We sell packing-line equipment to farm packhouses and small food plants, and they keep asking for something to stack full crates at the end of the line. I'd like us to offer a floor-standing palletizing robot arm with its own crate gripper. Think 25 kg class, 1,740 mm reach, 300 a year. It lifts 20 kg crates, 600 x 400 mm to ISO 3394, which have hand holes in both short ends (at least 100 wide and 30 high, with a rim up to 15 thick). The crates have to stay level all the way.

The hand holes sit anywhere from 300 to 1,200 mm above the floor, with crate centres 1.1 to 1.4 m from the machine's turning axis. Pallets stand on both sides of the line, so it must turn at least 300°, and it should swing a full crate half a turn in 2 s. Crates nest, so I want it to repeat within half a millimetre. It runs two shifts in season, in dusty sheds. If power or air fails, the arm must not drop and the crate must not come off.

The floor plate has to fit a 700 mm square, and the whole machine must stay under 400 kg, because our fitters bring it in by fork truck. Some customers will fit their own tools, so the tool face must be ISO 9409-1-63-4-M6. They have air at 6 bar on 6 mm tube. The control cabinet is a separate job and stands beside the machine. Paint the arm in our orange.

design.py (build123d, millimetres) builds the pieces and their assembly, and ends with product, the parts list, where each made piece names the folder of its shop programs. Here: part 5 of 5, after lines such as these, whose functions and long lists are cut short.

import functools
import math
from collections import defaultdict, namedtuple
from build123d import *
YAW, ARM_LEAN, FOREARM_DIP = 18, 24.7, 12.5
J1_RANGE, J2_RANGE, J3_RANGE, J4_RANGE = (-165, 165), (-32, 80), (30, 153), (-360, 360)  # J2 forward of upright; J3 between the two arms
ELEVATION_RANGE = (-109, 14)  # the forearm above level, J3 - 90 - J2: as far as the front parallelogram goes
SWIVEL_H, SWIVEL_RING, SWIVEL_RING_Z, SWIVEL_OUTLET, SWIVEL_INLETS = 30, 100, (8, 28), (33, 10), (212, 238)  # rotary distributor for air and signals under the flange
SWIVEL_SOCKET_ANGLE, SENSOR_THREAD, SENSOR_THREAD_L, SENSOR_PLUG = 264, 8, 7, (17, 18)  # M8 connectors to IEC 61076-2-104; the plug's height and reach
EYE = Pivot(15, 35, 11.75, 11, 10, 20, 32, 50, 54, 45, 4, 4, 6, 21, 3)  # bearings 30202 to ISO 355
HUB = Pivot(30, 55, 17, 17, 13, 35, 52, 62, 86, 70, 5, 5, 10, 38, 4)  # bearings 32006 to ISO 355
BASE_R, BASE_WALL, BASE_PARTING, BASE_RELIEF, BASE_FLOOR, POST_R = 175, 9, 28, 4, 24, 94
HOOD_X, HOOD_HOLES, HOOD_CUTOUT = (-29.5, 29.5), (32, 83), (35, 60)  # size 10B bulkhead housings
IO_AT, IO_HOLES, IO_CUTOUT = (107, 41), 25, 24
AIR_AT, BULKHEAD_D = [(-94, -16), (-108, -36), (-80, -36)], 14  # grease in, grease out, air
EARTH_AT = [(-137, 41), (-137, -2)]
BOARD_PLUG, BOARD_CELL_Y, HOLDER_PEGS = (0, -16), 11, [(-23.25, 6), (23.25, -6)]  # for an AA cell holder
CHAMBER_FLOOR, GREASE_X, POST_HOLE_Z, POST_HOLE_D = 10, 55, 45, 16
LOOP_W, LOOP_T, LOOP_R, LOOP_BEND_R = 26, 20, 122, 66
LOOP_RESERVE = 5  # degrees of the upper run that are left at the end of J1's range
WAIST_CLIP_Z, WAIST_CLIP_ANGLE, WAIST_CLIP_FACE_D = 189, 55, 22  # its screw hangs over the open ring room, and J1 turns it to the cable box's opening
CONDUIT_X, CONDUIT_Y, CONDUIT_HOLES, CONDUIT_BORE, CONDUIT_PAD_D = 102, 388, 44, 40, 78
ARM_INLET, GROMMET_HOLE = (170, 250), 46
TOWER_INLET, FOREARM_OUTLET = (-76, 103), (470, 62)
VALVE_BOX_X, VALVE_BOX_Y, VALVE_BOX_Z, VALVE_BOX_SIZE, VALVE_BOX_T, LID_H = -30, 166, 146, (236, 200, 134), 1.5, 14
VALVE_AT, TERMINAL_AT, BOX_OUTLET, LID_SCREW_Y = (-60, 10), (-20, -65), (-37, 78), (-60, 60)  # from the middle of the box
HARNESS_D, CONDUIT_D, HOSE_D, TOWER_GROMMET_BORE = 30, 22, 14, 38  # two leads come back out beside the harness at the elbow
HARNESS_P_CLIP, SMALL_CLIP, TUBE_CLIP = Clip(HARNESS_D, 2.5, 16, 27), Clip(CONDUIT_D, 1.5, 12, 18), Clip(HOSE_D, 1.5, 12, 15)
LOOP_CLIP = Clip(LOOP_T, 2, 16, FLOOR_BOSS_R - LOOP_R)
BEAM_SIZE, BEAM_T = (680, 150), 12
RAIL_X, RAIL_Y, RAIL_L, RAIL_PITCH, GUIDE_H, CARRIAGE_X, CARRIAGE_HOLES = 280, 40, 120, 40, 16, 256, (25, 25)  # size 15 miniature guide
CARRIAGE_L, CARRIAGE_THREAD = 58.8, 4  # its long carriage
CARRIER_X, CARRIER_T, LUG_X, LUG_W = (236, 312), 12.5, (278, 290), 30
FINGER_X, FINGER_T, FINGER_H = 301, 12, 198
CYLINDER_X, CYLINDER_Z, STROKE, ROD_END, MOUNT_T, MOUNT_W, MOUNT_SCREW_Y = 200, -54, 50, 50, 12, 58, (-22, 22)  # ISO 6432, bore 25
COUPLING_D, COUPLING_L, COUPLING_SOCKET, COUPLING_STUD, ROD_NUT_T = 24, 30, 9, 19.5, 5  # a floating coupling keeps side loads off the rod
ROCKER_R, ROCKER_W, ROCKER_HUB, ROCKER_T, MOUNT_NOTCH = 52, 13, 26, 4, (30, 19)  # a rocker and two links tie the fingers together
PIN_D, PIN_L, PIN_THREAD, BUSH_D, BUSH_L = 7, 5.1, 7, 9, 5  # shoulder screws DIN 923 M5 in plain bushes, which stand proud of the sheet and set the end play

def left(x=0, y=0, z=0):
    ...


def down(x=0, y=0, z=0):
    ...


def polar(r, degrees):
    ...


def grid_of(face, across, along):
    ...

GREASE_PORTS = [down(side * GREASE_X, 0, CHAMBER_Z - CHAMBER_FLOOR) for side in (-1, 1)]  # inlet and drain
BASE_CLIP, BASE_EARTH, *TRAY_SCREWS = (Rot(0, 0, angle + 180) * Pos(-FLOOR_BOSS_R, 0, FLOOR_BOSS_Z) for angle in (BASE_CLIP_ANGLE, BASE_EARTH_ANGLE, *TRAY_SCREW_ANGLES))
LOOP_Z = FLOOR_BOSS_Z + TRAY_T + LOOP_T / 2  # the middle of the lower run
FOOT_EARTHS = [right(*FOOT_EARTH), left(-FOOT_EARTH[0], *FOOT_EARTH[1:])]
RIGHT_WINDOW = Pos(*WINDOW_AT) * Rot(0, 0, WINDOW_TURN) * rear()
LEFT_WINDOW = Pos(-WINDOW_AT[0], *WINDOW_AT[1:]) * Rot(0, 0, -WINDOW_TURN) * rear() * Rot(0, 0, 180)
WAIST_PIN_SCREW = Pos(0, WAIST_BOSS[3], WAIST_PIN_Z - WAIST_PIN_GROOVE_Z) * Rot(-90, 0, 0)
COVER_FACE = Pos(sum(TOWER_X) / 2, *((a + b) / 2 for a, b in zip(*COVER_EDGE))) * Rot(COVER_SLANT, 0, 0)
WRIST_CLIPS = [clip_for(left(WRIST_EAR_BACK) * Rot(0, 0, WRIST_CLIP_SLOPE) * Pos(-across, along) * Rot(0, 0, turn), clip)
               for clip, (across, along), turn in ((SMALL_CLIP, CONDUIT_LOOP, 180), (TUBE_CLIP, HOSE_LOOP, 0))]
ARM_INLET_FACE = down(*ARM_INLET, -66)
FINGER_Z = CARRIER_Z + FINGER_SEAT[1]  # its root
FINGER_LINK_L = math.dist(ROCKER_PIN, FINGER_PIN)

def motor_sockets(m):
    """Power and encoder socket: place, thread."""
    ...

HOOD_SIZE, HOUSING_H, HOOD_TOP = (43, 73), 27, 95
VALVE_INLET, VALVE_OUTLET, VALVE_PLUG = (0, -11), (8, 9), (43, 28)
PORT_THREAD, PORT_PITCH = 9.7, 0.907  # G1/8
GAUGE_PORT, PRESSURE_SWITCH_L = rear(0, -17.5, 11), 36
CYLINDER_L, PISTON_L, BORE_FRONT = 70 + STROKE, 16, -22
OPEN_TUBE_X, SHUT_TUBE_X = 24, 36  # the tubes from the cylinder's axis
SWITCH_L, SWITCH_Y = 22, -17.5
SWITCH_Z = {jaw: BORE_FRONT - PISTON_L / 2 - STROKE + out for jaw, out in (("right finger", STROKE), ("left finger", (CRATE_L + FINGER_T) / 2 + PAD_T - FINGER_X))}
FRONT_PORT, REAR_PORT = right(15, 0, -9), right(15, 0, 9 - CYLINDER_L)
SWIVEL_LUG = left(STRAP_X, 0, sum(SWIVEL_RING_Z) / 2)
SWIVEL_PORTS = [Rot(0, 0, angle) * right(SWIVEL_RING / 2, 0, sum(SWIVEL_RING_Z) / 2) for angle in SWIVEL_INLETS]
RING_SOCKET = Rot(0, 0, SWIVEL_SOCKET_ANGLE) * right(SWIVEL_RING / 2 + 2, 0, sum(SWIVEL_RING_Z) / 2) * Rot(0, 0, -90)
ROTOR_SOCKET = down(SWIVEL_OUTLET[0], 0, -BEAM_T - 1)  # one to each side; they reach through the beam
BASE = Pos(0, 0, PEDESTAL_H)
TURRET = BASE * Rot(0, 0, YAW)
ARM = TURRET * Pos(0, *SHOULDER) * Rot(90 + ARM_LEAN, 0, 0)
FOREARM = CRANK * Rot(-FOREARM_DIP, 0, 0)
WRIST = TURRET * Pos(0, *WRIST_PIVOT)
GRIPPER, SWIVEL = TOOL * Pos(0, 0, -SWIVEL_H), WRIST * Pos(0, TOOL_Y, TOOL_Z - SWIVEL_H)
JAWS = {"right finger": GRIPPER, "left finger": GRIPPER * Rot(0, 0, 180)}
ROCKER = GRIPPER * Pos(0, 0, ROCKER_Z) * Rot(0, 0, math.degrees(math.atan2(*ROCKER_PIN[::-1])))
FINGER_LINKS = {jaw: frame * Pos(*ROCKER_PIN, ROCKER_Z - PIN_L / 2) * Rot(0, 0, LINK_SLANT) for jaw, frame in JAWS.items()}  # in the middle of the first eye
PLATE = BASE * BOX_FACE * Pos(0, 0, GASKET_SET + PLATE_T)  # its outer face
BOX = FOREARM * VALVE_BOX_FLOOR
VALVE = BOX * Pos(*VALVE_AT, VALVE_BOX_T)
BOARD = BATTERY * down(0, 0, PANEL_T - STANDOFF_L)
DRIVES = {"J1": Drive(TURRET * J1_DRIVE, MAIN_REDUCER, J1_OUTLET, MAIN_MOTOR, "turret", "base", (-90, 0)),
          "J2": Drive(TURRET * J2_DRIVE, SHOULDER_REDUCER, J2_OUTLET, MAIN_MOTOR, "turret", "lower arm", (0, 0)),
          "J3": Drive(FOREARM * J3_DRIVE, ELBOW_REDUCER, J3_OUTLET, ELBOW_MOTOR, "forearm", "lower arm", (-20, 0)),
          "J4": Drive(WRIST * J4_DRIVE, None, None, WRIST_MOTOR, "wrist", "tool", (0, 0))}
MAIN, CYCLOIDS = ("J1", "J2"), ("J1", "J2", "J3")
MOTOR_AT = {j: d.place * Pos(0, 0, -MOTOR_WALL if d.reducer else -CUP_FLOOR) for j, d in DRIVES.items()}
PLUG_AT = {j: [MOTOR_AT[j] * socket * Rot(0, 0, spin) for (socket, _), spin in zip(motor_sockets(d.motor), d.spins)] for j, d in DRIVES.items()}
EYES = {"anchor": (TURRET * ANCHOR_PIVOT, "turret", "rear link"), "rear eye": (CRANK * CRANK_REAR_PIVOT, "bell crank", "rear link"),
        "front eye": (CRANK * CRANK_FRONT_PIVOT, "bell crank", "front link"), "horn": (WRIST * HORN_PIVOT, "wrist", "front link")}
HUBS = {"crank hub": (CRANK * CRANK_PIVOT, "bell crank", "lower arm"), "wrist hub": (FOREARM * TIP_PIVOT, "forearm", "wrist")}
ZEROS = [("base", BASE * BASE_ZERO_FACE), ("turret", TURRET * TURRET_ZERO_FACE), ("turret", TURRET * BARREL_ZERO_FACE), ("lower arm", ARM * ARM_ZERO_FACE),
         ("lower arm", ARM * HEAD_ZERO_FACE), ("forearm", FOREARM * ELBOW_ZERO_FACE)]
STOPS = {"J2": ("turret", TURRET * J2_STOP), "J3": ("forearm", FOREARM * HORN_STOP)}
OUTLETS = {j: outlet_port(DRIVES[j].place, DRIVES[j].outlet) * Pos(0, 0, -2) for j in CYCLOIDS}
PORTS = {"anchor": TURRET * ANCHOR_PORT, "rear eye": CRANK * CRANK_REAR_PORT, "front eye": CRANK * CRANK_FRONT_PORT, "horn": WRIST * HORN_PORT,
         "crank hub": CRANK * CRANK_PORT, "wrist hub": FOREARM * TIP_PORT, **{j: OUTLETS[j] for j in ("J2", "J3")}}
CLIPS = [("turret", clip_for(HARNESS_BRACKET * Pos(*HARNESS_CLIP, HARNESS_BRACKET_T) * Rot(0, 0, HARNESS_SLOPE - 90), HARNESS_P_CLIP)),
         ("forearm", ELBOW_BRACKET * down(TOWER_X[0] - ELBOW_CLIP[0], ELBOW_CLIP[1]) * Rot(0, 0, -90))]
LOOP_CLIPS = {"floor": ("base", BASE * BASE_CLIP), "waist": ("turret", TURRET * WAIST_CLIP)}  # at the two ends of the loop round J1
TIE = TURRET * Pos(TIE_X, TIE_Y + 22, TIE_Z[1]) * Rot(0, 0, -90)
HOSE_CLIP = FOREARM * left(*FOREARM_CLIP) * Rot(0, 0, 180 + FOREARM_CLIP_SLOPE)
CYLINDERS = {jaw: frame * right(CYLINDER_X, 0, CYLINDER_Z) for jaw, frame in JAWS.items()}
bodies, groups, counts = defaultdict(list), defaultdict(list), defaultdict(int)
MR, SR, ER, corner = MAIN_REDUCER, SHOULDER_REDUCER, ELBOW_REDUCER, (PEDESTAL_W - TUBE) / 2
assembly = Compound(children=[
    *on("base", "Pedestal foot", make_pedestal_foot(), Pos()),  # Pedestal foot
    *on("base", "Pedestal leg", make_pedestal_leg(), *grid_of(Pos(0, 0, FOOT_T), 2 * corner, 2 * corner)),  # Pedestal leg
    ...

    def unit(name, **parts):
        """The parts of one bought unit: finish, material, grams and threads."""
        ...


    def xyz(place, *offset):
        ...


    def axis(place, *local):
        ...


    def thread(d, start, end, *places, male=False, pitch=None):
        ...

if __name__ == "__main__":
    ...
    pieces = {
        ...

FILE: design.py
        **unit("split flange cable gland, clamping range 26 to 32", Conduit_fitting=("black plastic", "PA6", 75)),
        **unit("rubber-lined P-clip 30", Harness_clip=("blackened steel", "steel", 22)),
        **unit("rubber-lined P-clip for flat cable 26 x 20", Loop_clip=("zinc steel", "steel", 18)),
        **unit("rubber-lined P-clip 22", Hose_clip=("zinc steel", "steel", 12)),
        **unit("rubber-lined P-clip 14", Tube_clip=("zinc steel", "steel", 9)),
        **unit("nylon cable clip 22", Cable_tie=("white plastic", "PA6", 3)),
        **unit("grommet 38/46", Grommet=("black rubber", "rubber EPDM", 12)),
        **unit("grommet 30/46", Arm_grommet=("black rubber", "rubber EPDM", 17)),
        **unit("grommet 22/46", Conduit_grommet=("black rubber", "rubber EPDM", 22)),
        **unit("grommet 14/24", Box_grommet=("black rubber", "rubber EPDM", 3)),
        **unit("rotary distributor for robot flanges ISO 9409-1-63-4-M6, 2 air passages 10 bar with push-in ports, slip ring of 4 tracks 24 V 1 A with M8 sockets",
               Distributor_rotor=("aluminium", "aluminium", 400, thread(SENSOR_THREAD, SENSOR_THREAD_L, 0, ROTOR_SOCKET, Rot(0, 0, 180) * ROTOR_SOCKET, male=True, pitch=1)),
               Distributor_ring=("black anodised aluminium", "aluminium", 200, thread(5, 0, -10, SWIVEL_LUG) + thread(SENSOR_THREAD, SENSOR_THREAD_L, 0, RING_SOCKET, male=True, pitch=1))),
        **unit("angled plug M8, 4 poles, 3 A", Sensor_plug=("black plastic", "plastic", 6, thread(SENSOR_THREAD, 0.5, SENSOR_THREAD_L, pitch=1))),
        **unit("pressure switch G1/8, 24 V, opens under 4.5 bar", Pressure_switch=("nickel", "brass", 35, thread(PORT_THREAD, -6, 0, male=True, pitch=PORT_PITCH))),
        **unit("floating rod coupling M10x1.25, 0.5 off centre and 5 degrees", Rod_coupling=("zinc steel", "steel", 75, thread(10, 0, COUPLING_SOCKET + 2, pitch=1.25)
                                                                                           + thread(10, COUPLING_L + COUPLING_STUD, COUPLING_L, male=True, pitch=1.25))),
        **unit("meter-out flow control G1/8 with a tee for 6 and 4 mm tube, 10 bar", Flow_control=("nickel", "brass", 25, thread(PORT_THREAD, -5, 0, male=True, pitch=PORT_PITCH))),
        **unit("pilot-operated check valve with meter-out flow control, G1/8 for 6 mm tube, 10 bar", Check_valve=("nickel", "brass", 40, thread(PORT_THREAD, -5, 0, male=True, pitch=PORT_PITCH))),
        **unit("shoulder screw DIN 923 M5x5", Shoulder_screw=("stainless steel", "steel", 4, thread(5, -PIN_THREAD, 0, male=True))),
        **unit("plain bush 7x9x5, PTFE-lined bronze", Link_bush=("bronze", "phosphor bronze", 1.1)),
        **unit("5/2 double solenoid valve 24 V 3 W, 8 bar, with push-in fittings and a gauge port", Solenoid_valve=("aluminium", "aluminium", 290, thread(PORT_THREAD, 0, -8, GAUGE_PORT, pitch=PORT_PITCH))),
        **unit("terminal strip, 8 ways, 10 A", Terminal_strip=("grey plastic", "PA6", 35)),
        **unit("miniature linear guide size 15, 120 long, with a long carriage that has end and bottom seals", Guide_rail=("steel", "steel", 125),
               Guide_carriage=("steel", "steel", 92, thread(3, 0, -CARRIAGE_THREAD, *grid_of(down(0, 0, -GUIDE_H), *CARRIAGE_HOLES)))),
        **unit("air cylinder ISO 6432, bore 25, stroke 50, with bumpers, magnetic piston and a 24 V switch on its band", Cylinder_switch=("black plastic", "plastic", 10),
               Cylinder_barrel=("stainless steel", "aluminium", 215, thread(22, 22, 0, male=True, pitch=1.5) + thread(PORT_THREAD, 0, -7, FRONT_PORT, REAR_PORT, pitch=PORT_PITCH)),
               Cylinder_rod=("chrome", "steel", 80, thread(10, ROD_END, ROD_END - 22, male=True, pitch=1.25))),
        **unit("cylinder nose nut M22x1.5", Cylinder_nut=("zinc steel", "steel", 25, thread(22, 0, 8, pitch=1.5))),
    }

    pieces["Finger carrier"]["threads"] = thread(10, 0, LUG_X[0] - LUG_X[1], left(LUG_X[0], 0, CYLINDER_Z), pitch=1.25)

    # ============================================================ joins and order of assembly
    def all_of(name, *tags):
        return [copy for tag in tags or [t for n, t in groups if n == name] for copy in groups[name, tag]]

    def one(name, tag=None):
        return groups[name, tag][0]

    def put(copies, way, travel):
        return {"put": all_of(copies) if isinstance(copies, str) else copies, "from": way, "travel": travel}

    def aside(name, *steps):
        return {"group": name, "steps": [{"put": steps[0]}, *steps[1:]]}

    UP, DOWN, RIGHT, LEFT, BACK = [0, 0, 1], [0, 0, -1], axis(TURRET, 1, 0, 0), axis(TURRET, -1, 0, 0), [0, -1, 0]
    KIND, REDUCER = {"J1": "Main", "J2": "Main", "J3": "Elbow", "J4": "Wrist"}, {"J1": "Main", "J2": "Shoulder", "J3": "Elbow"}
    BOSS = {"anchor": "Anchor-1", "rear eye": "Bell crank-1", "front eye": "Bell crank-1", "horn": "Wrist housing-1", "crank hub": "Bell crank-1", "wrist hub": "Forearm-1"}
    HOUSING = {"J1": "Turret-1", "J2": "Turret-1", "J3": "Forearm-1"}

    def motor_parts(j):
        return [copy for part in ("housing", "stator", "rotor", "bearing", "brake", "encoder") for copy in all_of(f"{KIND[j]} motor {part}", j)]

    def reducer_steps(j):
        """The reducer goes into the link that holds its case."""
        out, parts = axis(DRIVES[j].place, 0, 0, -1), [copy for part in ("case", "carrier", "bearing", "seal", "disc", "crankshaft") for copy in all_of(f"{REDUCER[j]} reducer {part}", j)]
        return [put(all_of(f"{KIND[j]} case ring", j), out, 60), put(parts, out, 110), put(all_of(f"{KIND[j]} case screw", j), out, 70), put(all_of("Carrier ring", j) + all_of("Outlet ring", j), out, 40)]

    def motor_steps(j, travel):
        """The carrier's screws and seal, then the motor with its input gear and plugs."""
        out, shaft = axis(DRIVES[j].place, 0, 0, -1), axis(DRIVES[j].place)
        return [*[put(all_of(name, j), out, travel) for name in ("Carrier washer", f"{KIND[j]} carrier screw", "Input seal") if (name, j) in groups],
                aside(f"{j} motor", motor_parts(j), put(all_of("Shaft key", j), axis(MOTOR_AT[j], 1, 0, 0), 80), put(all_of(f"{REDUCER[j]} reducer input gear", j), shaft, 60),
                      put(all_of(f"{REDUCER[j]} gear screw", j), shaft, 95), put(all_of("Power plug", j), axis(PLUG_AT[j][0]), 40), put(all_of("Encoder plug", j), axis(PLUG_AT[j][1]), 60)),
                put([f"@{j} motor"], out, travel + 100), put(all_of("Motor screw", j), out, travel)]

    def dowel_step(j):
        """The carrier's dowel is pressed into the bare casting, with the anvil in the motor's seat."""
        return put(all_of("Carrier dowel", j), axis(DRIVES[j].place), 90)

    def plug_step(tag):
        return put(all_of("Grease plug", tag), axis(PORTS[tag]), 30)

    def bearing_steps(kind, tag):
        at = {**EYES, **HUBS}[tag][0]
        cones, cups = all_of(f"{kind} bearing cone", tag), all_of(f"{kind} bearing cup", tag)
        return [put(all_of(f"{kind} seal", tag), axis(at, 0, 0, -1), 30), put([cones[0], cups[0]], axis(at), 90), put(all_of(f"{kind} spacer", tag), axis(at), 90), put([cones[1], cups[1]], axis(at), 60),
                plug_step(tag)]

    def closing_steps(kind, tag):
        way = axis({**EYES, **HUBS}[tag][0])
        return [put(all_of(f"{kind} {part}", tag)[:None if part == "cap screw" else 1], way, 45) for part in ("shim", "washer", "screw", "cap", "cap screw")]

    def eye_steps(tag):
        return [*bearing_steps("Eye", tag), put(all_of("Link pin", tag), axis(EYES[tag][0], 0, 0, -1), 70), *closing_steps("Eye", tag)]

    def link_steps(tag):
        return [put(all_of(f"Eye {part}", tag)[1:], axis(EYES[tag][0], 0, 0, -1), 40) for part in ("washer", "screw")]

    def stop_steps(j):
        return [put(all_of(name, j), axis(STOPS[j][1]), 70) for name in ("Stop pin", "Buffer")]

    def zero_steps(k):
        return [put(all_of(name, k), axis(ZEROS[k][1]), 30) for name in ("Zero plate", "Zero screw")]

    def jaw_steps(jaw):
        """Guides, link and cylinder; then the finger, whose pad and hook follow the carriage screws."""
        out, screws, pins, nuts = axis(JAWS[jaw], 1, 0, 0), all_of("Rail screw", jaw), all_of("Shoulder screw", jaw), all_of("Rod nut", jaw)
        return [*[put([rail, carriage], DOWN, 80) for rail, carriage in zip(all_of("Guide rail", jaw), all_of("Guide carriage", jaw))], put(screws[4:], DOWN, 80),
                put(screws[:4], DOWN, 80) | {"aside": {carriage: [57 * v for v in out] for carriage in all_of("Guide carriage", jaw)}},
                aside(f"{jaw} link", all_of("Finger link", jaw), put(all_of("Link bush", jaw), UP, 20)), put([f"@{jaw} link"], DOWN, 80), put(pins[:1], DOWN, 80),
                aside(f"{jaw} cylinder", [one(f"Cylinder {part}", jaw) for part in ("barrel", "rod", "switch")], *[put(all_of(name, jaw), DOWN, 30) for name in ("Check valve", "Flow control")],
                      *[put([copy], out, 90) for copy in (one("Cylinder mount", jaw), one("Cylinder nut", jaw), nuts[0], one("Rod coupling", jaw), nuts[1])]),
                put([f"@{jaw} cylinder"], DOWN, 90), put(all_of("Mount screw", jaw), UP, 40),
                aside(jaw, all_of("Finger", jaw), put(all_of("Finger carrier", jaw), UP, 60), put(all_of("Finger screw", jaw), UP, 40)),
                put([f"@{jaw}"], out, 110), put(all_of("Carriage screw", jaw), DOWN, 230), put(pins[1:], UP, 40),
                put(all_of("Finger pad", jaw), [-v for v in out], 30), put(all_of("Finger hook", jaw), DOWN, 30), put(all_of("Hook screw", jaw), DOWN, 40)]

    legs, rails = all_of("Pedestal leg"), all_of("Pedestal rail")
    # Screws are set with thread locker, and plugs and fittings with sealant; both are left out of the joins
    CONNECTORS = ("Connector", "Encoder connector")
    joins = [
        *[[lever, f"{kind} {part}-1", "clamp"] for kind in CONNECTORS for lever in all_of(f"{kind} lever") for part in ("housing", "hood")],  # the connectors' own spring clips
        *[[leg, plate_copy, "weld"] for leg in legs for plate_copy in ("Pedestal foot-1", "Pedestal top-1")],  # MAG fillet and butt welds
        *[[rail, legs[k], "weld"] for rail, ends in zip(rails, ((1, 3), (0, 1), (0, 2), (2, 3))) for k in ends],
        ["Loop fence-1", "Loop tray-1", "weld"],  # TIG stitches on the outside
        *[[pin, "Pedestal top-1", "press"] for pin in ("Base dowel-1", "Base diamond pin-1")], *[[pin, "Turret-1", "press"] for pin in ("Anchor dowel-1", "Anchor diamond pin-1")],
        ["Gripper dowel-1", "Gripper beam-1", "press"], ["Gripper dowel-2", "Distributor rotor-1", "press"], ["Gripper pilot-1", "Gripper beam-1", "press"], ["Window bush-1", "Turret-1", "press"],
        ["Link bush-1", "Finger rocker-1", "press"], *[[bush, one("Finger link", jaw), "press"] for jaw in JAWS for bush in all_of("Link bush", jaw)],
        *[[one("Finger pad", jaw), one("Finger", jaw), "glue"] for jaw in JAWS],
        ["Waist seal-1", "Turret-1", "glue"],
        ["Air elbow-1", "Bulkhead fitting-3", "press"],  # the fitting's collet grips the stem
        *[[one("Stop pin", j), other, "press"] for j in STOPS for other in (HOUSING[j], one("Buffer", j))],
        *[[f"{kind} stop pin-1", other, "press"] for kind in ("Long", "Short") for other in ("Forearm-1", f"{kind} buffer-1")],
        *[[standoff, "Battery panel-1", "press"] for standoff in all_of("Standoff")],  # self-clinching
        *[[one(name), wall, "snap"] for name, wall in (("Arm grommet", "Lower arm-1"), ("Grommet", "Forearm-1"), ("Conduit grommet", "Forearm-1"), ("Box grommet", "Valve box-1"))],
        *[[one(name, j), HOUSING[j], "press"] for j in CYCLOIDS for name in ("Input seal", "Carrier dowel")], ["Wave input seal-1", "Wrist housing-1", "press"],
        *[[copy, BOSS[tag], "press"] for kind, pivots in (("Eye", EYES), ("Hub", HUBS)) for tag in pivots for copy in all_of(f"{kind} seal", tag) + all_of(f"{kind} bearing cup", tag)],
    ]

    box_up = axis(BOX)
    CLIP_WAYS = {"floor": [[0, 0, 20], [-20, -220, 0]], "waist": [[0, 0, -14], [30, -11, 0], [0, 0, -76], [36, -37, 0], [30, -62, 0], [0, -50, 0], [-46, -76, 0], [-30, -224, 0]]}
    order = [
        {"put": ["Pedestal foot-1"]}, put(legs, UP, 50), *[put([rail], UP, 100) for rail in rails], put("Pedestal top", UP, 50), put("Base dowel", UP, 40), put("Base diamond pin", UP, 40),
        aside("base", ["Base-1"], put("Grease fitting", DOWN, 130), *[put([screw], axis(at), 170) for screw, at in zip(all_of("Base earth screw"), [*FOOT_EARTHS, BASE_EARTH])]),
        put(["@base"], UP, 60), put("Base washer", UP, 200), put("Base bolt", UP, 200),
        aside("loop tray", ["Loop tray-1"], put("Loop fence", UP, 30)), put(["@loop tray"], UP, 170), put("Tray screw", UP, 170), put("Loop shelf", UP, 40), put("Shelf screw", UP, 40), *zero_steps(0),
        *reducer_steps("J1"),
        aside("turret", ["Turret-1"], *map(dowel_step, MAIN), put("Anchor dowel", RIGHT, 80), put("Anchor diamond pin", RIGHT, 80),
              put("Waist seal", DOWN, 30), put("Waist stop pin", DOWN, 120), put("Waist pin screw", axis(TURRET * WAIST_PIN_SCREW), 50), *stop_steps("J2"), put("Outlet plug", axis(OUTLETS["J1"]), 30), plug_step("J2"),
              put("Window bush", axis(TURRET * RIGHT_WINDOW), 160), *zero_steps(1), *zero_steps(2)),
        put(["@turret"], UP, 120), *motor_steps("J1", 360),
        aside("lower arm", ["Lower arm-1"], *zero_steps(3), *zero_steps(4), *reducer_steps("J2"), *reducer_steps("J3"), put(all_of("Stub shaft", "crank hub"), RIGHT, 40), put(all_of("Stub screw", "crank hub"), RIGHT, 100),
              put(all_of("Grease plug", "arm"), RIGHT, 110), put("Arm grommet", axis(ARM * ARM_INLET_FACE), 40), put("Conduit fitting", LEFT, 70), put("Conduit screw", LEFT, 70)),
        put(["@lower arm"], RIGHT, 160), *motor_steps("J2", 260),
        aside("anchor", ["Anchor-1"], *eye_steps("anchor")),
        put(["@anchor"], RIGHT, 100), put("Anchor screw", RIGHT, 80),
        aside("forearm", ["Forearm-1"], dowel_step("J3"), *stop_steps("J3"), *[put(f"{kind} {part}", RIGHT, 120) for kind in ("Short", "Long") for part in ("stop pin", "buffer")], plug_step("J3"), *zero_steps(5),
              put("Grommet", LEFT, 40), put("Conduit grommet", LEFT, 40), *bearing_steps("Hub", "wrist hub"), put("Elbow bracket", LEFT, 40), put(all_of("Bracket screw", "elbow"), LEFT, 180)),
        put(["@forearm"], LEFT, 120), *motor_steps("J3", 120),
        # Each hub slides most of the way on its stub shaft before its pin meets the link, which is then swung into line.
        put("Rear link", RIGHT, 60), *link_steps("anchor"), aside("bell crank", ["Bell crank-1"], *bearing_steps("Hub", "crank hub"), *eye_steps("rear eye"), *eye_steps("front eye")),
        put(["@bell crank"], RIGHT, 140), *closing_steps("Hub", "crank hub"), *link_steps("rear eye"), put("Front link", LEFT, 30), *link_steps("front eye"),
        aside("wrist", ["Wrist housing-1"], *eye_steps("horn"), put("Wave input seal", UP, 260),
              aside("J4 motor", motor_parts("J4"), put("Wrist key", axis(MOTOR_AT["J4"], 1, 0, 0), 40), put("Wrist power plug", axis(PLUG_AT["J4"][0]), 40), put("Wrist encoder plug", axis(PLUG_AT["J4"][1]), 40)),
              put(["@J4 motor"], UP, 260), put("Wrist motor screw", UP, 240), put("Wave generator", DOWN, 50), put("Generator screw", DOWN, 50),
              put("Wave case ring", DOWN, 50), put(["Wave reducer case-1", "Wave reducer bearing-1", "Flexspline-1"], DOWN, 50),
              put("Wave case screw", DOWN, 70), put("Tool flange", DOWN, 30), put("Flange screw", DOWN, 50), put(all_of("Stub shaft", "wrist hub"), RIGHT, 90), put(all_of("Stub screw", "wrist hub"), RIGHT, 110)),
        put(["@wrist"], LEFT, 160), *closing_steps("Hub", "wrist hub"), *link_steps("horn"),
        put("Lifting eye", UP, 60), put("Side plug", LEFT, 40), put("Window cover", axis(TURRET * LEFT_WINDOW), 160), put("Window screw", axis(TURRET * LEFT_WINDOW), 160),
        put("Cable tie", UP, 80), put("Tie screw", UP, 80), put("Harness bracket", RIGHT, 40), put(all_of("Bracket screw", "turret"), RIGHT, 40),
        *[put(all_of(name, body), axis(at), 80) for body, at in CLIPS for name in ("Harness clip", "Clip bolt")], *[put(all_of("Clip nut", body), axis(at, 0, 0, -1), 11) for body, at in CLIPS],
        put("Hose clip", LEFT, 40), put("Tube clip", LEFT, 40), put(all_of("Clip screw", "hose", "wrist"), LEFT, 50),
        put("Arm cover", RIGHT, 40), put(all_of("Cover screw", "arm"), RIGHT, 40), put("Elbow cover", axis(FOREARM * COVER_FACE), 40), put(all_of("Cover screw", "elbow"), axis(FOREARM * COVER_FACE), 40),
        aside("valve box", ["Valve box-1"], aside("valve", ["Solenoid valve-1"], put("Pressure switch", axis(VALVE * GAUGE_PORT), 20)), put(["@valve"], box_up, 170),
              *[put(name, box_up, 170) for name in ("Terminal strip", "Valve screw", "Terminal screw")], *[put(name, axis(BOX, 0, 0, -1), 30) for name in ("Box nut", "Box grommet")]),
        put(["@valve box"], box_up, 60), put("Box screw", box_up, 170), put("Valve box lid", box_up, 40), put(all_of("Lid screw")[:2], LEFT, 30), put(all_of("Lid screw")[2:], RIGHT, 30),
        # The harness is pulled in last, and both clips of its loop go in through the cable box.
        *[{"put": all_of(name, tag), "path": way} for tag, way in CLIP_WAYS.items() for name in ("Loop clip", "Clip screw")],
        aside("connector plate", ["Connector plate-1"], put("Earth bar", [0, 1, 0], 30), put("Earth screw", BACK, 30), put("Bulkhead fitting", BACK, 40), put("Bulkhead nut", [0, 1, 0], 30), put("Air elbow", BACK, 40),
              put("Blanking gasket", BACK, 40), put("Blanking panel", BACK, 40), put(all_of("Panel screw")[:2], BACK, 40), put("Connector housing", BACK, 50), put("Encoder connector housing", BACK, 50),
              put("Connector screw", BACK, 50), put("Signal socket", BACK, 50), put("Socket screw", BACK, 50)),
        put("Plate gasket", BACK, 30), put(["@connector plate"], BACK, 60), put("Plate screw", BACK, 50),
        aside("battery", ["Battery panel-1"], put("Standoff", BACK, 30), put("Battery board", [0, 1, 0], 30), put("Board screw", [0, 1, 0], 30)),
        put("Battery gasket", BACK, 30), put(["@battery"], BACK, 70), put(all_of("Panel screw")[2:], BACK, 50), put("Signal plug", BACK, 50),
        *[put([f"{kind} hood-1", f"{kind} gland-1"], BACK, 60) for kind in CONNECTORS],
        *[put([lever], way, 40) for kind in CONNECTORS for lever, way in zip(all_of(f"{kind} lever"), (UP, DOWN))],
        *[put(all_of(name)[k * len(all_of(name)) // 2:][:len(all_of(name)) // 2], [way, 0, 0], 180) for k, way in enumerate((1, -1)) for name in ("Transport bracket", "Transport screw", "Transport sleeve", "Sleeve bolt")],
        aside("distributor", ["Distributor rotor-1", "Distributor ring-1"], put(["Gripper dowel-2"], UP, 30)), put(["@distributor"], DOWN, 40), put("Distributor strap", LEFT, 40), put("Strap screw", LEFT, 40),
        aside("gripper", ["Gripper beam-1"], put("Gripper pilot", UP, 30), put(["Gripper dowel-1"], UP, 30), aside("rocker", ["Finger rocker-1"], put(["Link bush-1"], UP, 20)),
              put(["@rocker"], DOWN, 40), put(all_of("Shoulder screw", "rocker"), DOWN, 40), *[step for jaw in JAWS for step in jaw_steps(jaw)], put("Gripper cheek", DOWN, 80), put("Cheek screw", UP, 30)),
        put(["@gripper"], DOWN, 60), put("Gripper screw", DOWN, 90), put(all_of("Sensor plug", *JAWS), DOWN, 60), put(all_of("Sensor plug", "ring"), axis(SWIVEL * RING_SOCKET), 20),
    ]

    # ============================================================ cables
    # Supply, from the cabinet (not drawn) through the two size 10B connectors:
    # - drive outputs, 3 x 200 V AC with earth: J1 and J2 11 A (28 A peak, three contacts a phase), J3 5 A (15 A peak, two contacts), J4 2.8 A (8.4 A peak);
    #   each by its orange lead from the left connector, whose earth contact is wired to the earth bar, and that to the base;
    # - brakes, 24 V DC, 0.9 A each (J4 0.3 A), two cores of the same orange leads, each on its drive's brake output: 35 of the left connector's 42 contacts;
    # - encoders, 5 V DC 0.15 A and a serial pair, by the green leads from the right connector; the battery board feeds their 3.6 V backup at that connector;
    # - each motor's PTC, two cores of its green lead, on its drive's thermistor input: 32 of the right connector's 42 contacts;
    # - gripper valve, two coils of 24 V DC 0.13 A, by the black lead from the round connector to the terminal strip; air at 6 bar by the blue tube;
    # - gripper sensors, 24 V DC 10 mA each, on three inputs by the same black lead: the pressure switch at the valve, and the switches "open" and "on the crate" at the cylinders,
    #   whose grey leads pass the distributor's slip ring. The robot lifts only with pressure and "on the crate" (fingers that miss the hand holes stop 21 short of it,
    #   empty ones 10 past it), and leaves a crate only with "open".
    # Every rail is fused in the cabinet. Its stop buttons remove the drives' torque in two channels, and drop the brakes. The valve stays as it was, and without air
    # the check valves keep the fingers shut: both cylinders hold either finger with 490 N, against some 390 N from the crate when J1's brake falls at full reach.
    # All leads are of the high-flex kind for robots, which bends at five diameters; the loop round J1 rolls in a flat, greased sleeve, at eight diameters of its thickest lead.
    def points(body, frame, *local):
        return [(body, Vector(xyz(frame, *p))) for p in local]

    def headings(way):
        ahead = [(b - a).normalized() for (_, a), (_, b) in zip(way, way[1:])]
        return [(a + b).normalized() for a, b in zip(ahead[:1] + ahead, ahead + ahead[-1:])]

    def beside(way, across):
        """A lead's way in a bundle, at (a, b) from its middle."""
        side, result = Vector(0, 0, 1), []
        for (body, p), t in zip(way, headings(way)):
            side = (side - t * side.dot(t)).normalized()
            result.append((body, p + side * across[0] + t.cross(side) * across[1]))
        return result

    def cable(d, finish, way):
        return {"d": d, "finish": finish, "through": [[body, [round(v, 2) for v in p], [round(v, 4) for v in t]] for (body, p), t in zip(way, headings(way))]}

    def into_plug(j, k):
        d = motor_sockets(DRIVES[j].motor)[k][1]
        return points(DRIVES[j].inner, PLUG_AT[j][k], (1.65 * d + 10, 0, 1.6 * d), (1.3 * d, 0, 1.6 * d))

    def through_clip(body, at, clip, way=1):
        return points(body, at, *[(clip.reach, s * way * 12, clip.bore / 2 + clip.band + 0.2) for s in (-1, 1)])

    def round_j1(body, frame, *places):
        return points(body, frame, *[(*polar(LOOP_R, angle), z) for angle, z in places])

    def wrap(way, k, length, ahead=0):
        """White tape and ties round the harness, so far ahead of a point of its way."""
        (body, p), t = way[k], headings(way)[k]
        return cable(HARNESS_D + 1, "white plastic", [(body, p + t * (ahead + side * length / 2)) for side in (-1, 1)])

    bend_at = WAIST_CLIP_ANGLE + LOOP_RESERVE + (J1_RANGE[1] + YAW) / 2  # the bend rolls at half the turret's speed
    bend = [(bend_at + math.degrees(ahead / LOOP_R), LOOP_Z + LOOP_BEND_R + rise) for ahead, rise in (polar(LOOP_BEND_R, angle) for angle in range(-90, 91, 20))]
    loop = [*points("base", BASE, (16, -198, 62), (32, -160, 46), (50, -124, 39)), *through_clip(*LOOP_CLIPS["floor"], LOOP_CLIP, -1),
            *round_j1("base", BASE, *[(angle, LOOP_Z) for angle in range(-25, 136, 20)], *bend),
            *round_j1("turret", TURRET, *[(angle, LOOP_Z + 2 * LOOP_BEND_R + rise) for angle, rise in ((117, 0), (98, 1), (79, 5))]), *through_clip(*LOOP_CLIPS["waist"], LOOP_CLIP, -1),
            *round_j1("turret", TURRET, (34, 184), (19, 206), (3, 229))]
    waist = points("turret", TURRET * RIGHT_WINDOW, (0, 0, -14), (0, 0, 2), (0, -2, 36))
    shoulder = [*points("turret", TURRET, (172, -122, 224), (214, -124, 220), (231, -72, 238)), *through_clip(*CLIPS[0], HARNESS_P_CLIP),
                *points("turret", TURRET, (240, 95, 332), (236, 215, 400)), *points("lower arm", ARM, (205, -10, -150), (176, 110, -185), (170, 220, -150), (*ARM_INLET, -90), (*ARM_INLET, -55))]
    in_arm = points("lower arm", ARM, (170, 272, -12), (166, 330, 4), (150, 378, 2), (118, CONDUIT_Y, 0), (75, CONDUIT_Y, 0))
    elbow = [*points("lower arm", ARM, (30, CONDUIT_Y, 0)), *points("lower arm", TURRET, (-62, -12, 796), (-131, -55, 835)), *points("forearm", TURRET, (-180, -82, 905), (-210, -108, 990), (-219, -126, 1075), (-208, -136, 1150)), *points("forearm", FOREARM, (-184, -62, 93)),
             *through_clip(*CLIPS[1], HARNESS_P_CLIP, -1), *points("forearm", FOREARM, (-80, -67, 101), *[(x, TOWER_INLET[0] + 2, TOWER_INLET[1] + 2) for x in (-42, -8)])]
    over_elbow = points("forearm", FOREARM, (20, -54, 112), (28, -10, 116), (28, 55, 108))
    to_wrist = [*points("forearm", FOREARM, (28, 200, 84), (36, 390, 68), (38, 438, 64), (20, 467, 62), (-5, *FOREARM_OUTLET), (-28, 474, 61), (-42, 495, 58), (-32, 523, 53)),
                *through_clip("forearm", HOSE_CLIP, SMALL_CLIP, -1), *points("forearm", FOREARM, (-25, 606, 37), (-27, 668, 46)),
                *points("wrist", WRIST, (-23, -38, 48)), *through_clip("wrist", WRIST * WRIST_CLIPS[0], SMALL_CLIP, -1)]
    harness = waist + shoulder + in_arm + elbow + over_elbow + to_wrist
    cut = {"window": len(waist), "tower": len(waist + shoulder + in_arm + elbow), "box": len(harness) - len(to_wrist), "wrist": len(harness) - len(to_wrist)}

    def from_plate(at, depth, z=0):
        return points("base", PLATE, (at[0], at[1] + z, -depth), (at[0], at[1] + z, -depth - 22))

    def lead(d, finish, start, flat, angle, end, *tail):
        """In the loop round J1 the three thick leads lie side by side, between two layers of thin ones. From there one lead lies in the middle of the harness,
        and the others round it, each at its angle; the last two close up for the wrist."""
        across = (0, 0) if angle is None else polar(10, angle)
        way = beside(harness, across)[:cut[end]] + beside(harness, polar(4, angle or 0))[cut[end]:] * (end == "wrist")
        return cable(d, finish, start + beside(loop, flat) + way + [p for part in tail for p in part])

    def past_tie(a, b):
        return [*points("turret", TURRET, (128 + a, -132 - a, 250 + b), (95, -166 - a, 264 + b)), *points("turret", TIE, *[(SMALL_CLIP.reach + a, y, 12.7 + b) for y in (8, -8)])]

    def at_valve(x, y, *heights):
        return [(VALVE_AT[0] + x, VALVE_AT[1] + y, z) for z in heights]

    POWER, ENCODER, power_at, encoder_at = "#f26a1b rubber", "#2f8f3a rubber", (HOOD_X[0], 0), (HOOD_X[1], 0)
    hose_way = [*points("forearm", BOX, *[(*BOX_OUTLET, z) for z in (20, 0, -18)]), *points("forearm", FOREARM, (-72, 274, 64), (-84, 420, 14), (-80, 600, 10)),
                *points("wrist", WRIST, (-40, -66, 28)), *through_clip("wrist", WRIST * WRIST_CLIPS[1], TUBE_CLIP), *points("wrist", WRIST, (-27, 12, -47), (-76, 42, -74), (-92, 62, -108))]
    into_sensor_plug = [(SENSOR_PLUG[1] + x, 0, SENSOR_PLUG[0]) for x in (8, -5)]
    cables = [
        lead(8, POWER, from_plate(power_at, 14, -18), (0, -8), 84, "window", past_tie(4, -4), points("turret", TURRET, (17, -194, 252), (-33, -205, 243), (-53, -175, 258), (-16, -129, 259)), into_plug("J1", 0)),
        lead(6, ENCODER, from_plate(encoder_at, 14, -18), (-7, -9), 43, "window", past_tie(-4, 4), points("turret", TURRET, (27, -159, 289), (40, -118, 330), (65, -84, 375), (60, -72, 402)), into_plug("J1", 1)),
        lead(8, POWER, from_plate(power_at, 14, -6), (0, 0), 132, "window", past_tie(4, 4), points("turret", TURRET, (5, -160, 276), (-26, -105, 285), (-52, -67, 304), (-75, -21, 325), (-74, 18, 338), (-61, 53, 339), (-59, 90, 339)), into_plug("J2", 0)),
        lead(6, ENCODER, from_plate(encoder_at, 14, -6), (-7, -3), 8, "window", past_tie(-4, -4), points("turret", TURRET, (14, -140, 268), (24, -90, 280), (60, -52, 330), (76, 0, 385), (40, 55, 410), (-8, 72, 420), (-22, 100, 424), (-52, 106, 428), (-95, 106, 420), (-126, 118, 390)), into_plug("J2", 1)),
        lead(8, POWER, from_plate(power_at, 14, 6), (0, 8), None, "tower", points("forearm", FOREARM, (28, -62, 116), (58, -83, 110), (50, -110, 94), (19, -112, 86), (-12, -86, 99), (-40, -90, 102), (-58, -112, 90), (-67, -117, 72)), into_plug("J3", 0)),
        lead(6, ENCODER, from_plate(encoder_at, 14, 6), (7, 6), -97, "tower", points("forearm", FOREARM, (20, -65, 121), (48, -84, 126), (42, -108, 117), (12, -109, 110), (-14, -88, 109), (-44, -85, 106), (-85, -100, 88), (-120, -119, 78), (-157, -116, 80)), into_plug("J3", 1)),
        lead(6, POWER, from_plate(power_at, 14, 18), (-7, 3), -27, "wrist", points("wrist", WRIST, (-21, 36, -45), (-42, 55, -44), (-56, 62, -12), (-58, 63, 34), (-59, 78, 62)), into_plug("J4", 0)),
        lead(6, ENCODER, from_plate(encoder_at, 14, 18), (7, -6), -178, "wrist", points("wrist", WRIST, (-24, 39, -37), (-39, 53, -34), (-48, 57, -8), (-50, 58, 46), (-53, 78, 90)), into_plug("J4", 1)),
        lead(6, "black rubber", from_plate(IO_AT, 14), (-7, 9), -62, "box", points("forearm", FOREARM, (25, 130, 100), (20, 162, 122), (20, 164, 160)), points("forearm", BOX, (40, -20, 52), (0, -58, 48), (*TERMINAL_AT, 23))),
        lead(6, "#2a62c9 plastic", from_plate(AIR_AT[2], 4), (7, 0), -132, "box", points("forearm", FOREARM, (30, 130, 96), (30, 166, 120), (30, 168, 160)), points("forearm", BOX, (30, 0, 70), (-40, 0, 72), *at_valve(*VALVE_INLET, 48, 28))),
        cable(LOOP_T, "black fabric", loop[1:] + waist[:1]), cable(HARNESS_D, "black fabric", waist[:2]),  # the flat sleeve, and its round end in the window's bush
        wrap(waist, 1, 14, 8), wrap(waist + shoulder, 4, 14), wrap(shoulder, 3, 34, -26), cable(HARNESS_D, "white fabric", elbow[-4:-1]),
        cable(HARNESS_D, "black fabric", shoulder[3:]), cable(HARNESS_D, "#6f5b55 fabric", in_arm[-1:] + elbow[:-3]),  # the sleeves round shoulder and elbow
        cable(CONDUIT_D, "black plastic", to_wrist[3:]), cable(HOSE_D, "black fabric", hose_way[:-1]),  # round J4's leads, and round the gripper's tubes and lead
        *[cable(6, "#d8201c plastic", points("forearm", BOX, *at_valve(side * VALVE_OUTLET[0], VALVE_OUTLET[1], 28, 46), (-48 + 6 * side, 48, 68))
                + beside(hose_way, (0, 3.2 * side)) + points("wrist", SWIVEL * port, (0, 0, 26), (0, 0, 2))) for side, port in zip((-1, 1), SWIVEL_PORTS)],  # from the valve to the distributor
        *[cable(6, "#d8201c plastic", points("tool", frame, *[(SWIVEL_OUTLET[0], side * SWIVEL_OUTLET[1], z) for z in (12, -12, -36)])
                + points("tool", CYLINDERS[jaw], *[(x, 0, z) for z in way]))
          for jaw, frame in JAWS.items() for side, x, way in ((1, SHUT_TUBE_X, (-CYLINDER_L - 10, -CYLINDER_L, -19)), (-1, OPEN_TUBE_X, (-CYLINDER_L - 20, -CYLINDER_L - 10, -CYLINDER_L + 1)))],  # from there to the cylinders
        *[cable(4, "#d8201c plastic", points("tool", at, (OPEN_TUBE_X, 0, 19 - CYLINDER_L), (OPEN_TUBE_X, 0, -19))) for at in CYLINDERS.values()],  # to the check valves' pilots
        *[cable(5, "black rubber", points("forearm", BOX, (TERMINAL_AT[0] + side * 12.5, TERMINAL_AT[1], 22), (TERMINAL_AT[0] + side * 18, -58, 44),
                                          *at_valve(side * VALVE_PLUG[0], -20, 56), *at_valve(side * VALVE_PLUG[0], 18, 54), *at_valve(side * VALVE_PLUG[0], VALVE_PLUG[1], VALVE_BOX_T + 28))) for side in (-1, 1)],  # to the coils
        cable(4, "grey rubber", points("forearm", BOX, (TERMINAL_AT[0] - 5, TERMINAL_AT[1] - 9, 14), (-34, -90, 14), (-50, -88, 13)) + points("forearm", VALVE * GAUGE_PORT, *[(0, 0, PRESSURE_SWITCH_L + z) for z in (24, 0)])),  # to the pressure switch
        cable(4, "grey rubber", points("forearm", BOX, *[(TERMINAL_AT[0] + 5, TERMINAL_AT[1] + y, z) for y, z in ((0, 22), (6, 50))], (-20, -10, 84), (-34, 54, 76)) + beside(hose_way, (4.5, 0))
              + points("wrist", WRIST, (-76, 62, -124)) + points("wrist", SWIVEL * RING_SOCKET, *into_sensor_plug)),  # to the distributor's slip ring
        *[cable(3, "grey rubber", points("tool", CYLINDERS[jaw], *[(0, SWITCH_Y, z) for z in (SWITCH_Z[jaw] - SWITCH_L / 2, 20 - CYLINDER_L)], (-10, -14, -CYLINDER_L - 2))
                + points("tool", frame * ROTOR_SOCKET, *into_sensor_plug)) for jaw, frame in JAWS.items()],  # from the cylinders' switches to the distributor
        cable(3, "red rubber", points("base", BOARD, (*BOARD_PLUG, 8), (*BOARD_PLUG, 28)) + points("base", PLATE, (70, -25, -52), (encoder_at[0] + 10, -22, -36), (encoder_at[0] + 10, -22, -14))),
        cable(4, "#b8c020 rubber", points("base", PLATE, (EARTH_AT[0][0], 20, -12), (EARTH_AT[0][0] + 3, 20, -34), (-85, 22, -56), (power_at[0] - 10, 22, -36), (power_at[0] - 10, 22, -14))),
        cable(4, "#b8c020 rubber", points("base", PLATE, (EARTH_AT[0][0], 10, -12), (EARTH_AT[0][0] + 5, 8, -36)) + points("base", BASE, (-92, -185, 62)) + points("base", BASE * BASE_EARTH, (26, 0, 8), (5, 0, 3))),
        *[cable(6, "white plastic", from_plate(at, 4) + points("base", BASE, (-52 - 6 * side, -190, 52), *[(3.5 * side, y, POST_HOLE_Z) for y in (-POST_R - 26, -POST_R, 22 - POST_R)])
                + points("base", BASE * port, (-12 * side, 16, 60), (0, 0, 32), (0, 0, 6))) for at, port, side in zip(AIR_AT, GREASE_PORTS, (-1, 1))],  # grease to and from J1
        *[cable(d, finish, points("base", PLATE, (x, z, out), (x, z - 4, out + 35), (x, z - 70, out + 95), (x, -400, out + 110), (x, -630, out + 140), (x, -676 + d / 2, out + 230), (x, -682 + d / 2, out + 400)))
          for d, finish, x, z, out in ((14, "black rubber", HOOD_X[0], 0, HOOD_TOP), (14, "black rubber", HOOD_X[1], 0, HOOD_TOP), (18, "black plastic", *IO_AT, 60))],  # to the cabinet
        cable(6, "clear", points("base", PLATE, *[(AIR_AT[2][0], z, out) for z, out in ((-48, 34), (-90, 34), (-400, 60), (-630, 110), (-674, 200), (-679, 400))])),
    ]

    def hinge(name, on_body, moves, at, way=RIGHT, **rest):
        return {"name": name, "type": "hinge", "on": on_body, "moves": moves, "at": xyz(at), "axis": way, **rest}

    opening = 90 - ARM_LEAN - FOREARM_DIP
    RATIO = {"J1": MR.ratio - 1, "J2": 1 - SR.ratio, "J3": ER.ratio - 1, "J4": -50}  # turns of the rotor in its housing, which rides on the carrier
    MESH = {j: [one(f"{kind} reducer input gear", j), one(f"{kind} reducer crankshaft", j)] for j, kind in REDUCER.items()} | {"J4": ["Wave generator-1", "Flexspline-1"]}
    product = {
        "name": "Four-axis palletizing robot, 25 kg class, 1740 mm",
        "yearly": 300,
        "pieces": pieces,
        "bodies": dict(bodies),
        "joins": joins,
        "joints": [
            hinge("J1", "base", "turret", DRIVES["J1"].place, UP, range=[v - YAW for v in J1_RANGE]),
            # The controller also keeps the forearm in its range of elevation, with a buffer behind each end: J2 has its whole range with J3 at 65, and J3 with J2 at 49.
            hinge("J2", "turret", "lower arm", DRIVES["J2"].place, LEFT, range=[v + ARM_LEAN for v in J2_RANGE], after={"J3": 65 - opening}),
            hinge("J3", "lower arm", "forearm", DRIVES["J3"].place, range=[v - opening for v in J3_RANGE], after={"J2": J3_RANGE[0] - 90 - ELEVATION_RANGE[0] + ARM_LEAN}),
            hinge("crank hub", "lower arm", "bell crank", HUBS["crank hub"][0] * Pos(0, 0, HUB.length / 2)),
            hinge("anchor", "turret", "rear link", EYES["anchor"][0] * Pos(0, 0, EYE.length / 2)),
            hinge("front eye", "bell crank", "front link", EYES["front eye"][0] * Pos(0, 0, EYE.length / 2)),
            hinge("wrist hub", "forearm", "wrist", HUBS["wrist hub"][0] * Pos(0, 0, HUB.length / 2)),
            hinge("J4", "wrist", "tool", DRIVES["J4"].place * Pos(0, 0, 34), UP, range=[v + YAW for v in J4_RANGE]),
            *[hinge(f"{j} rotor", d.inner, f"{j} rotor", MOTOR_AT[j] * Pos(0, 0, -10), UP if j in ("J1", "J4") else LEFT if j == "J2" else RIGHT) for j, d in DRIVES.items()],
            *[{"name": jaw, "type": "slide", "on": "tool", "moves": jaw, "at": xyz(frame, CARRIAGE_X, RAIL_Y, -BEAM_T - 7), "axis": axis(frame, 1, 0, 0), "range": [0, STROKE]} for jaw, frame in JAWS.items()],
            hinge("rocker", "tool", "rocker", ROCKER * Pos(0, 0, ROCKER_T / 2), UP),
            *[hinge(f"{jaw} link", "rocker", f"{jaw} link", at, UP) for jaw, at in FINGER_LINKS.items()],
        ],
        "loops": [{"between": ["rear link", "bell crank"], "at": xyz(EYES["rear eye"][0], 0, 0, EYE.length / 2), "axis": RIGHT},
                  {"between": ["front link", "wrist"], "at": xyz(EYES["horn"][0], 0, 0, EYE.length / 2), "axis": RIGHT},
                  *[{"between": [f"{jaw} link", jaw], "at": xyz(at, FINGER_LINK_L, 0, 0), "axis": UP} for jaw, at in FINGER_LINKS.items()]],
        "couples": [{"follows": f"{j} rotor", "drive": j, "ratio": RATIO[j], "between": MESH[j], "unit": True} for j in DRIVES],
        "stops": [{"joint": jaw, "at": at, "between": [one("Cylinder rod", jaw), one("Cylinder barrel", jaw)]} for jaw in JAWS for at in (0, STROKE)],
        # rated and peak: the motor's torque x ratio x 0.85, or what the reducer bears if that is less; a finger closes with 245 N and opens with 295 at 6 bar
        "drives": [*[{"joint": j, "by": [one(f"{KIND[j]} motor stator", j), one(f"{KIND[j]} motor rotor", j)], "rated": rated, "peak": peak, "speed": speed, "brake": True}
                     for j, rated, peak, speed in (("J1", 974, 2500, 145), ("J2", 1225, 3060, 115), ("J3", 500, 1250, 145), ("J4", 39, 98, 300))],
                   *[{"joint": jaw, "by": [one("Cylinder barrel", jaw), one("Cylinder rod", jaw)], "rated": 245, "peak": 295, "speed": 200} for jaw in JAWS]],
        "tools": [{"on": "Gripper beam-1", "at": xyz(GRIPPER, 0, 0, FINGER_Z - FINGER_H), "payload_kg": 20}],  # the gripper adds 8 kg
        "carries": [{"on": all_of("Finger hook"), "newtons": 200}],
        "cables": cables,
        "order": order,
        "stands": False,
        "mounted": ["Pedestal foot-1"],
        "spec": {"grams": 355000,
                 "mates": [["Tool flange-1", "PCD 63"]],
                 "flows": [{"of": "grease", "bar": 0.3, "in": xyz(BASE * GREASE_PORTS[0], 0, 0, -3), "out": xyz(BASE * GREASE_PORTS[1], 0, 0, -3), "bore": 2}]},  # J1's chamber, from inlet to drain
        "show": [{"move": {"J1": 50, "J2": 48, "J3": 8, "J4": -50, **{jaw: STROKE for jaw in JAWS}}, "seconds": 1.3}, {"move": {jaw: 0 for jaw in JAWS}, "seconds": 0.4},
                 {"move": {"J2": 12, "J3": 14}, "seconds": 0.8}, {"move": {"J1": -120, "J4": 130}, "seconds": 1.5}, {"move": {"J2": 68, "J3": 62}, "seconds": 1},
                 {"move": {jaw: STROKE for jaw in JAWS}, "seconds": 0.4}, {"move": {"J1": 0, "J2": 0, "J3": 0, "J4": 0}, "seconds": 1.4}, {"move": {jaw: 0 for jaw in JAWS}, "seconds": 0.3}],
    }
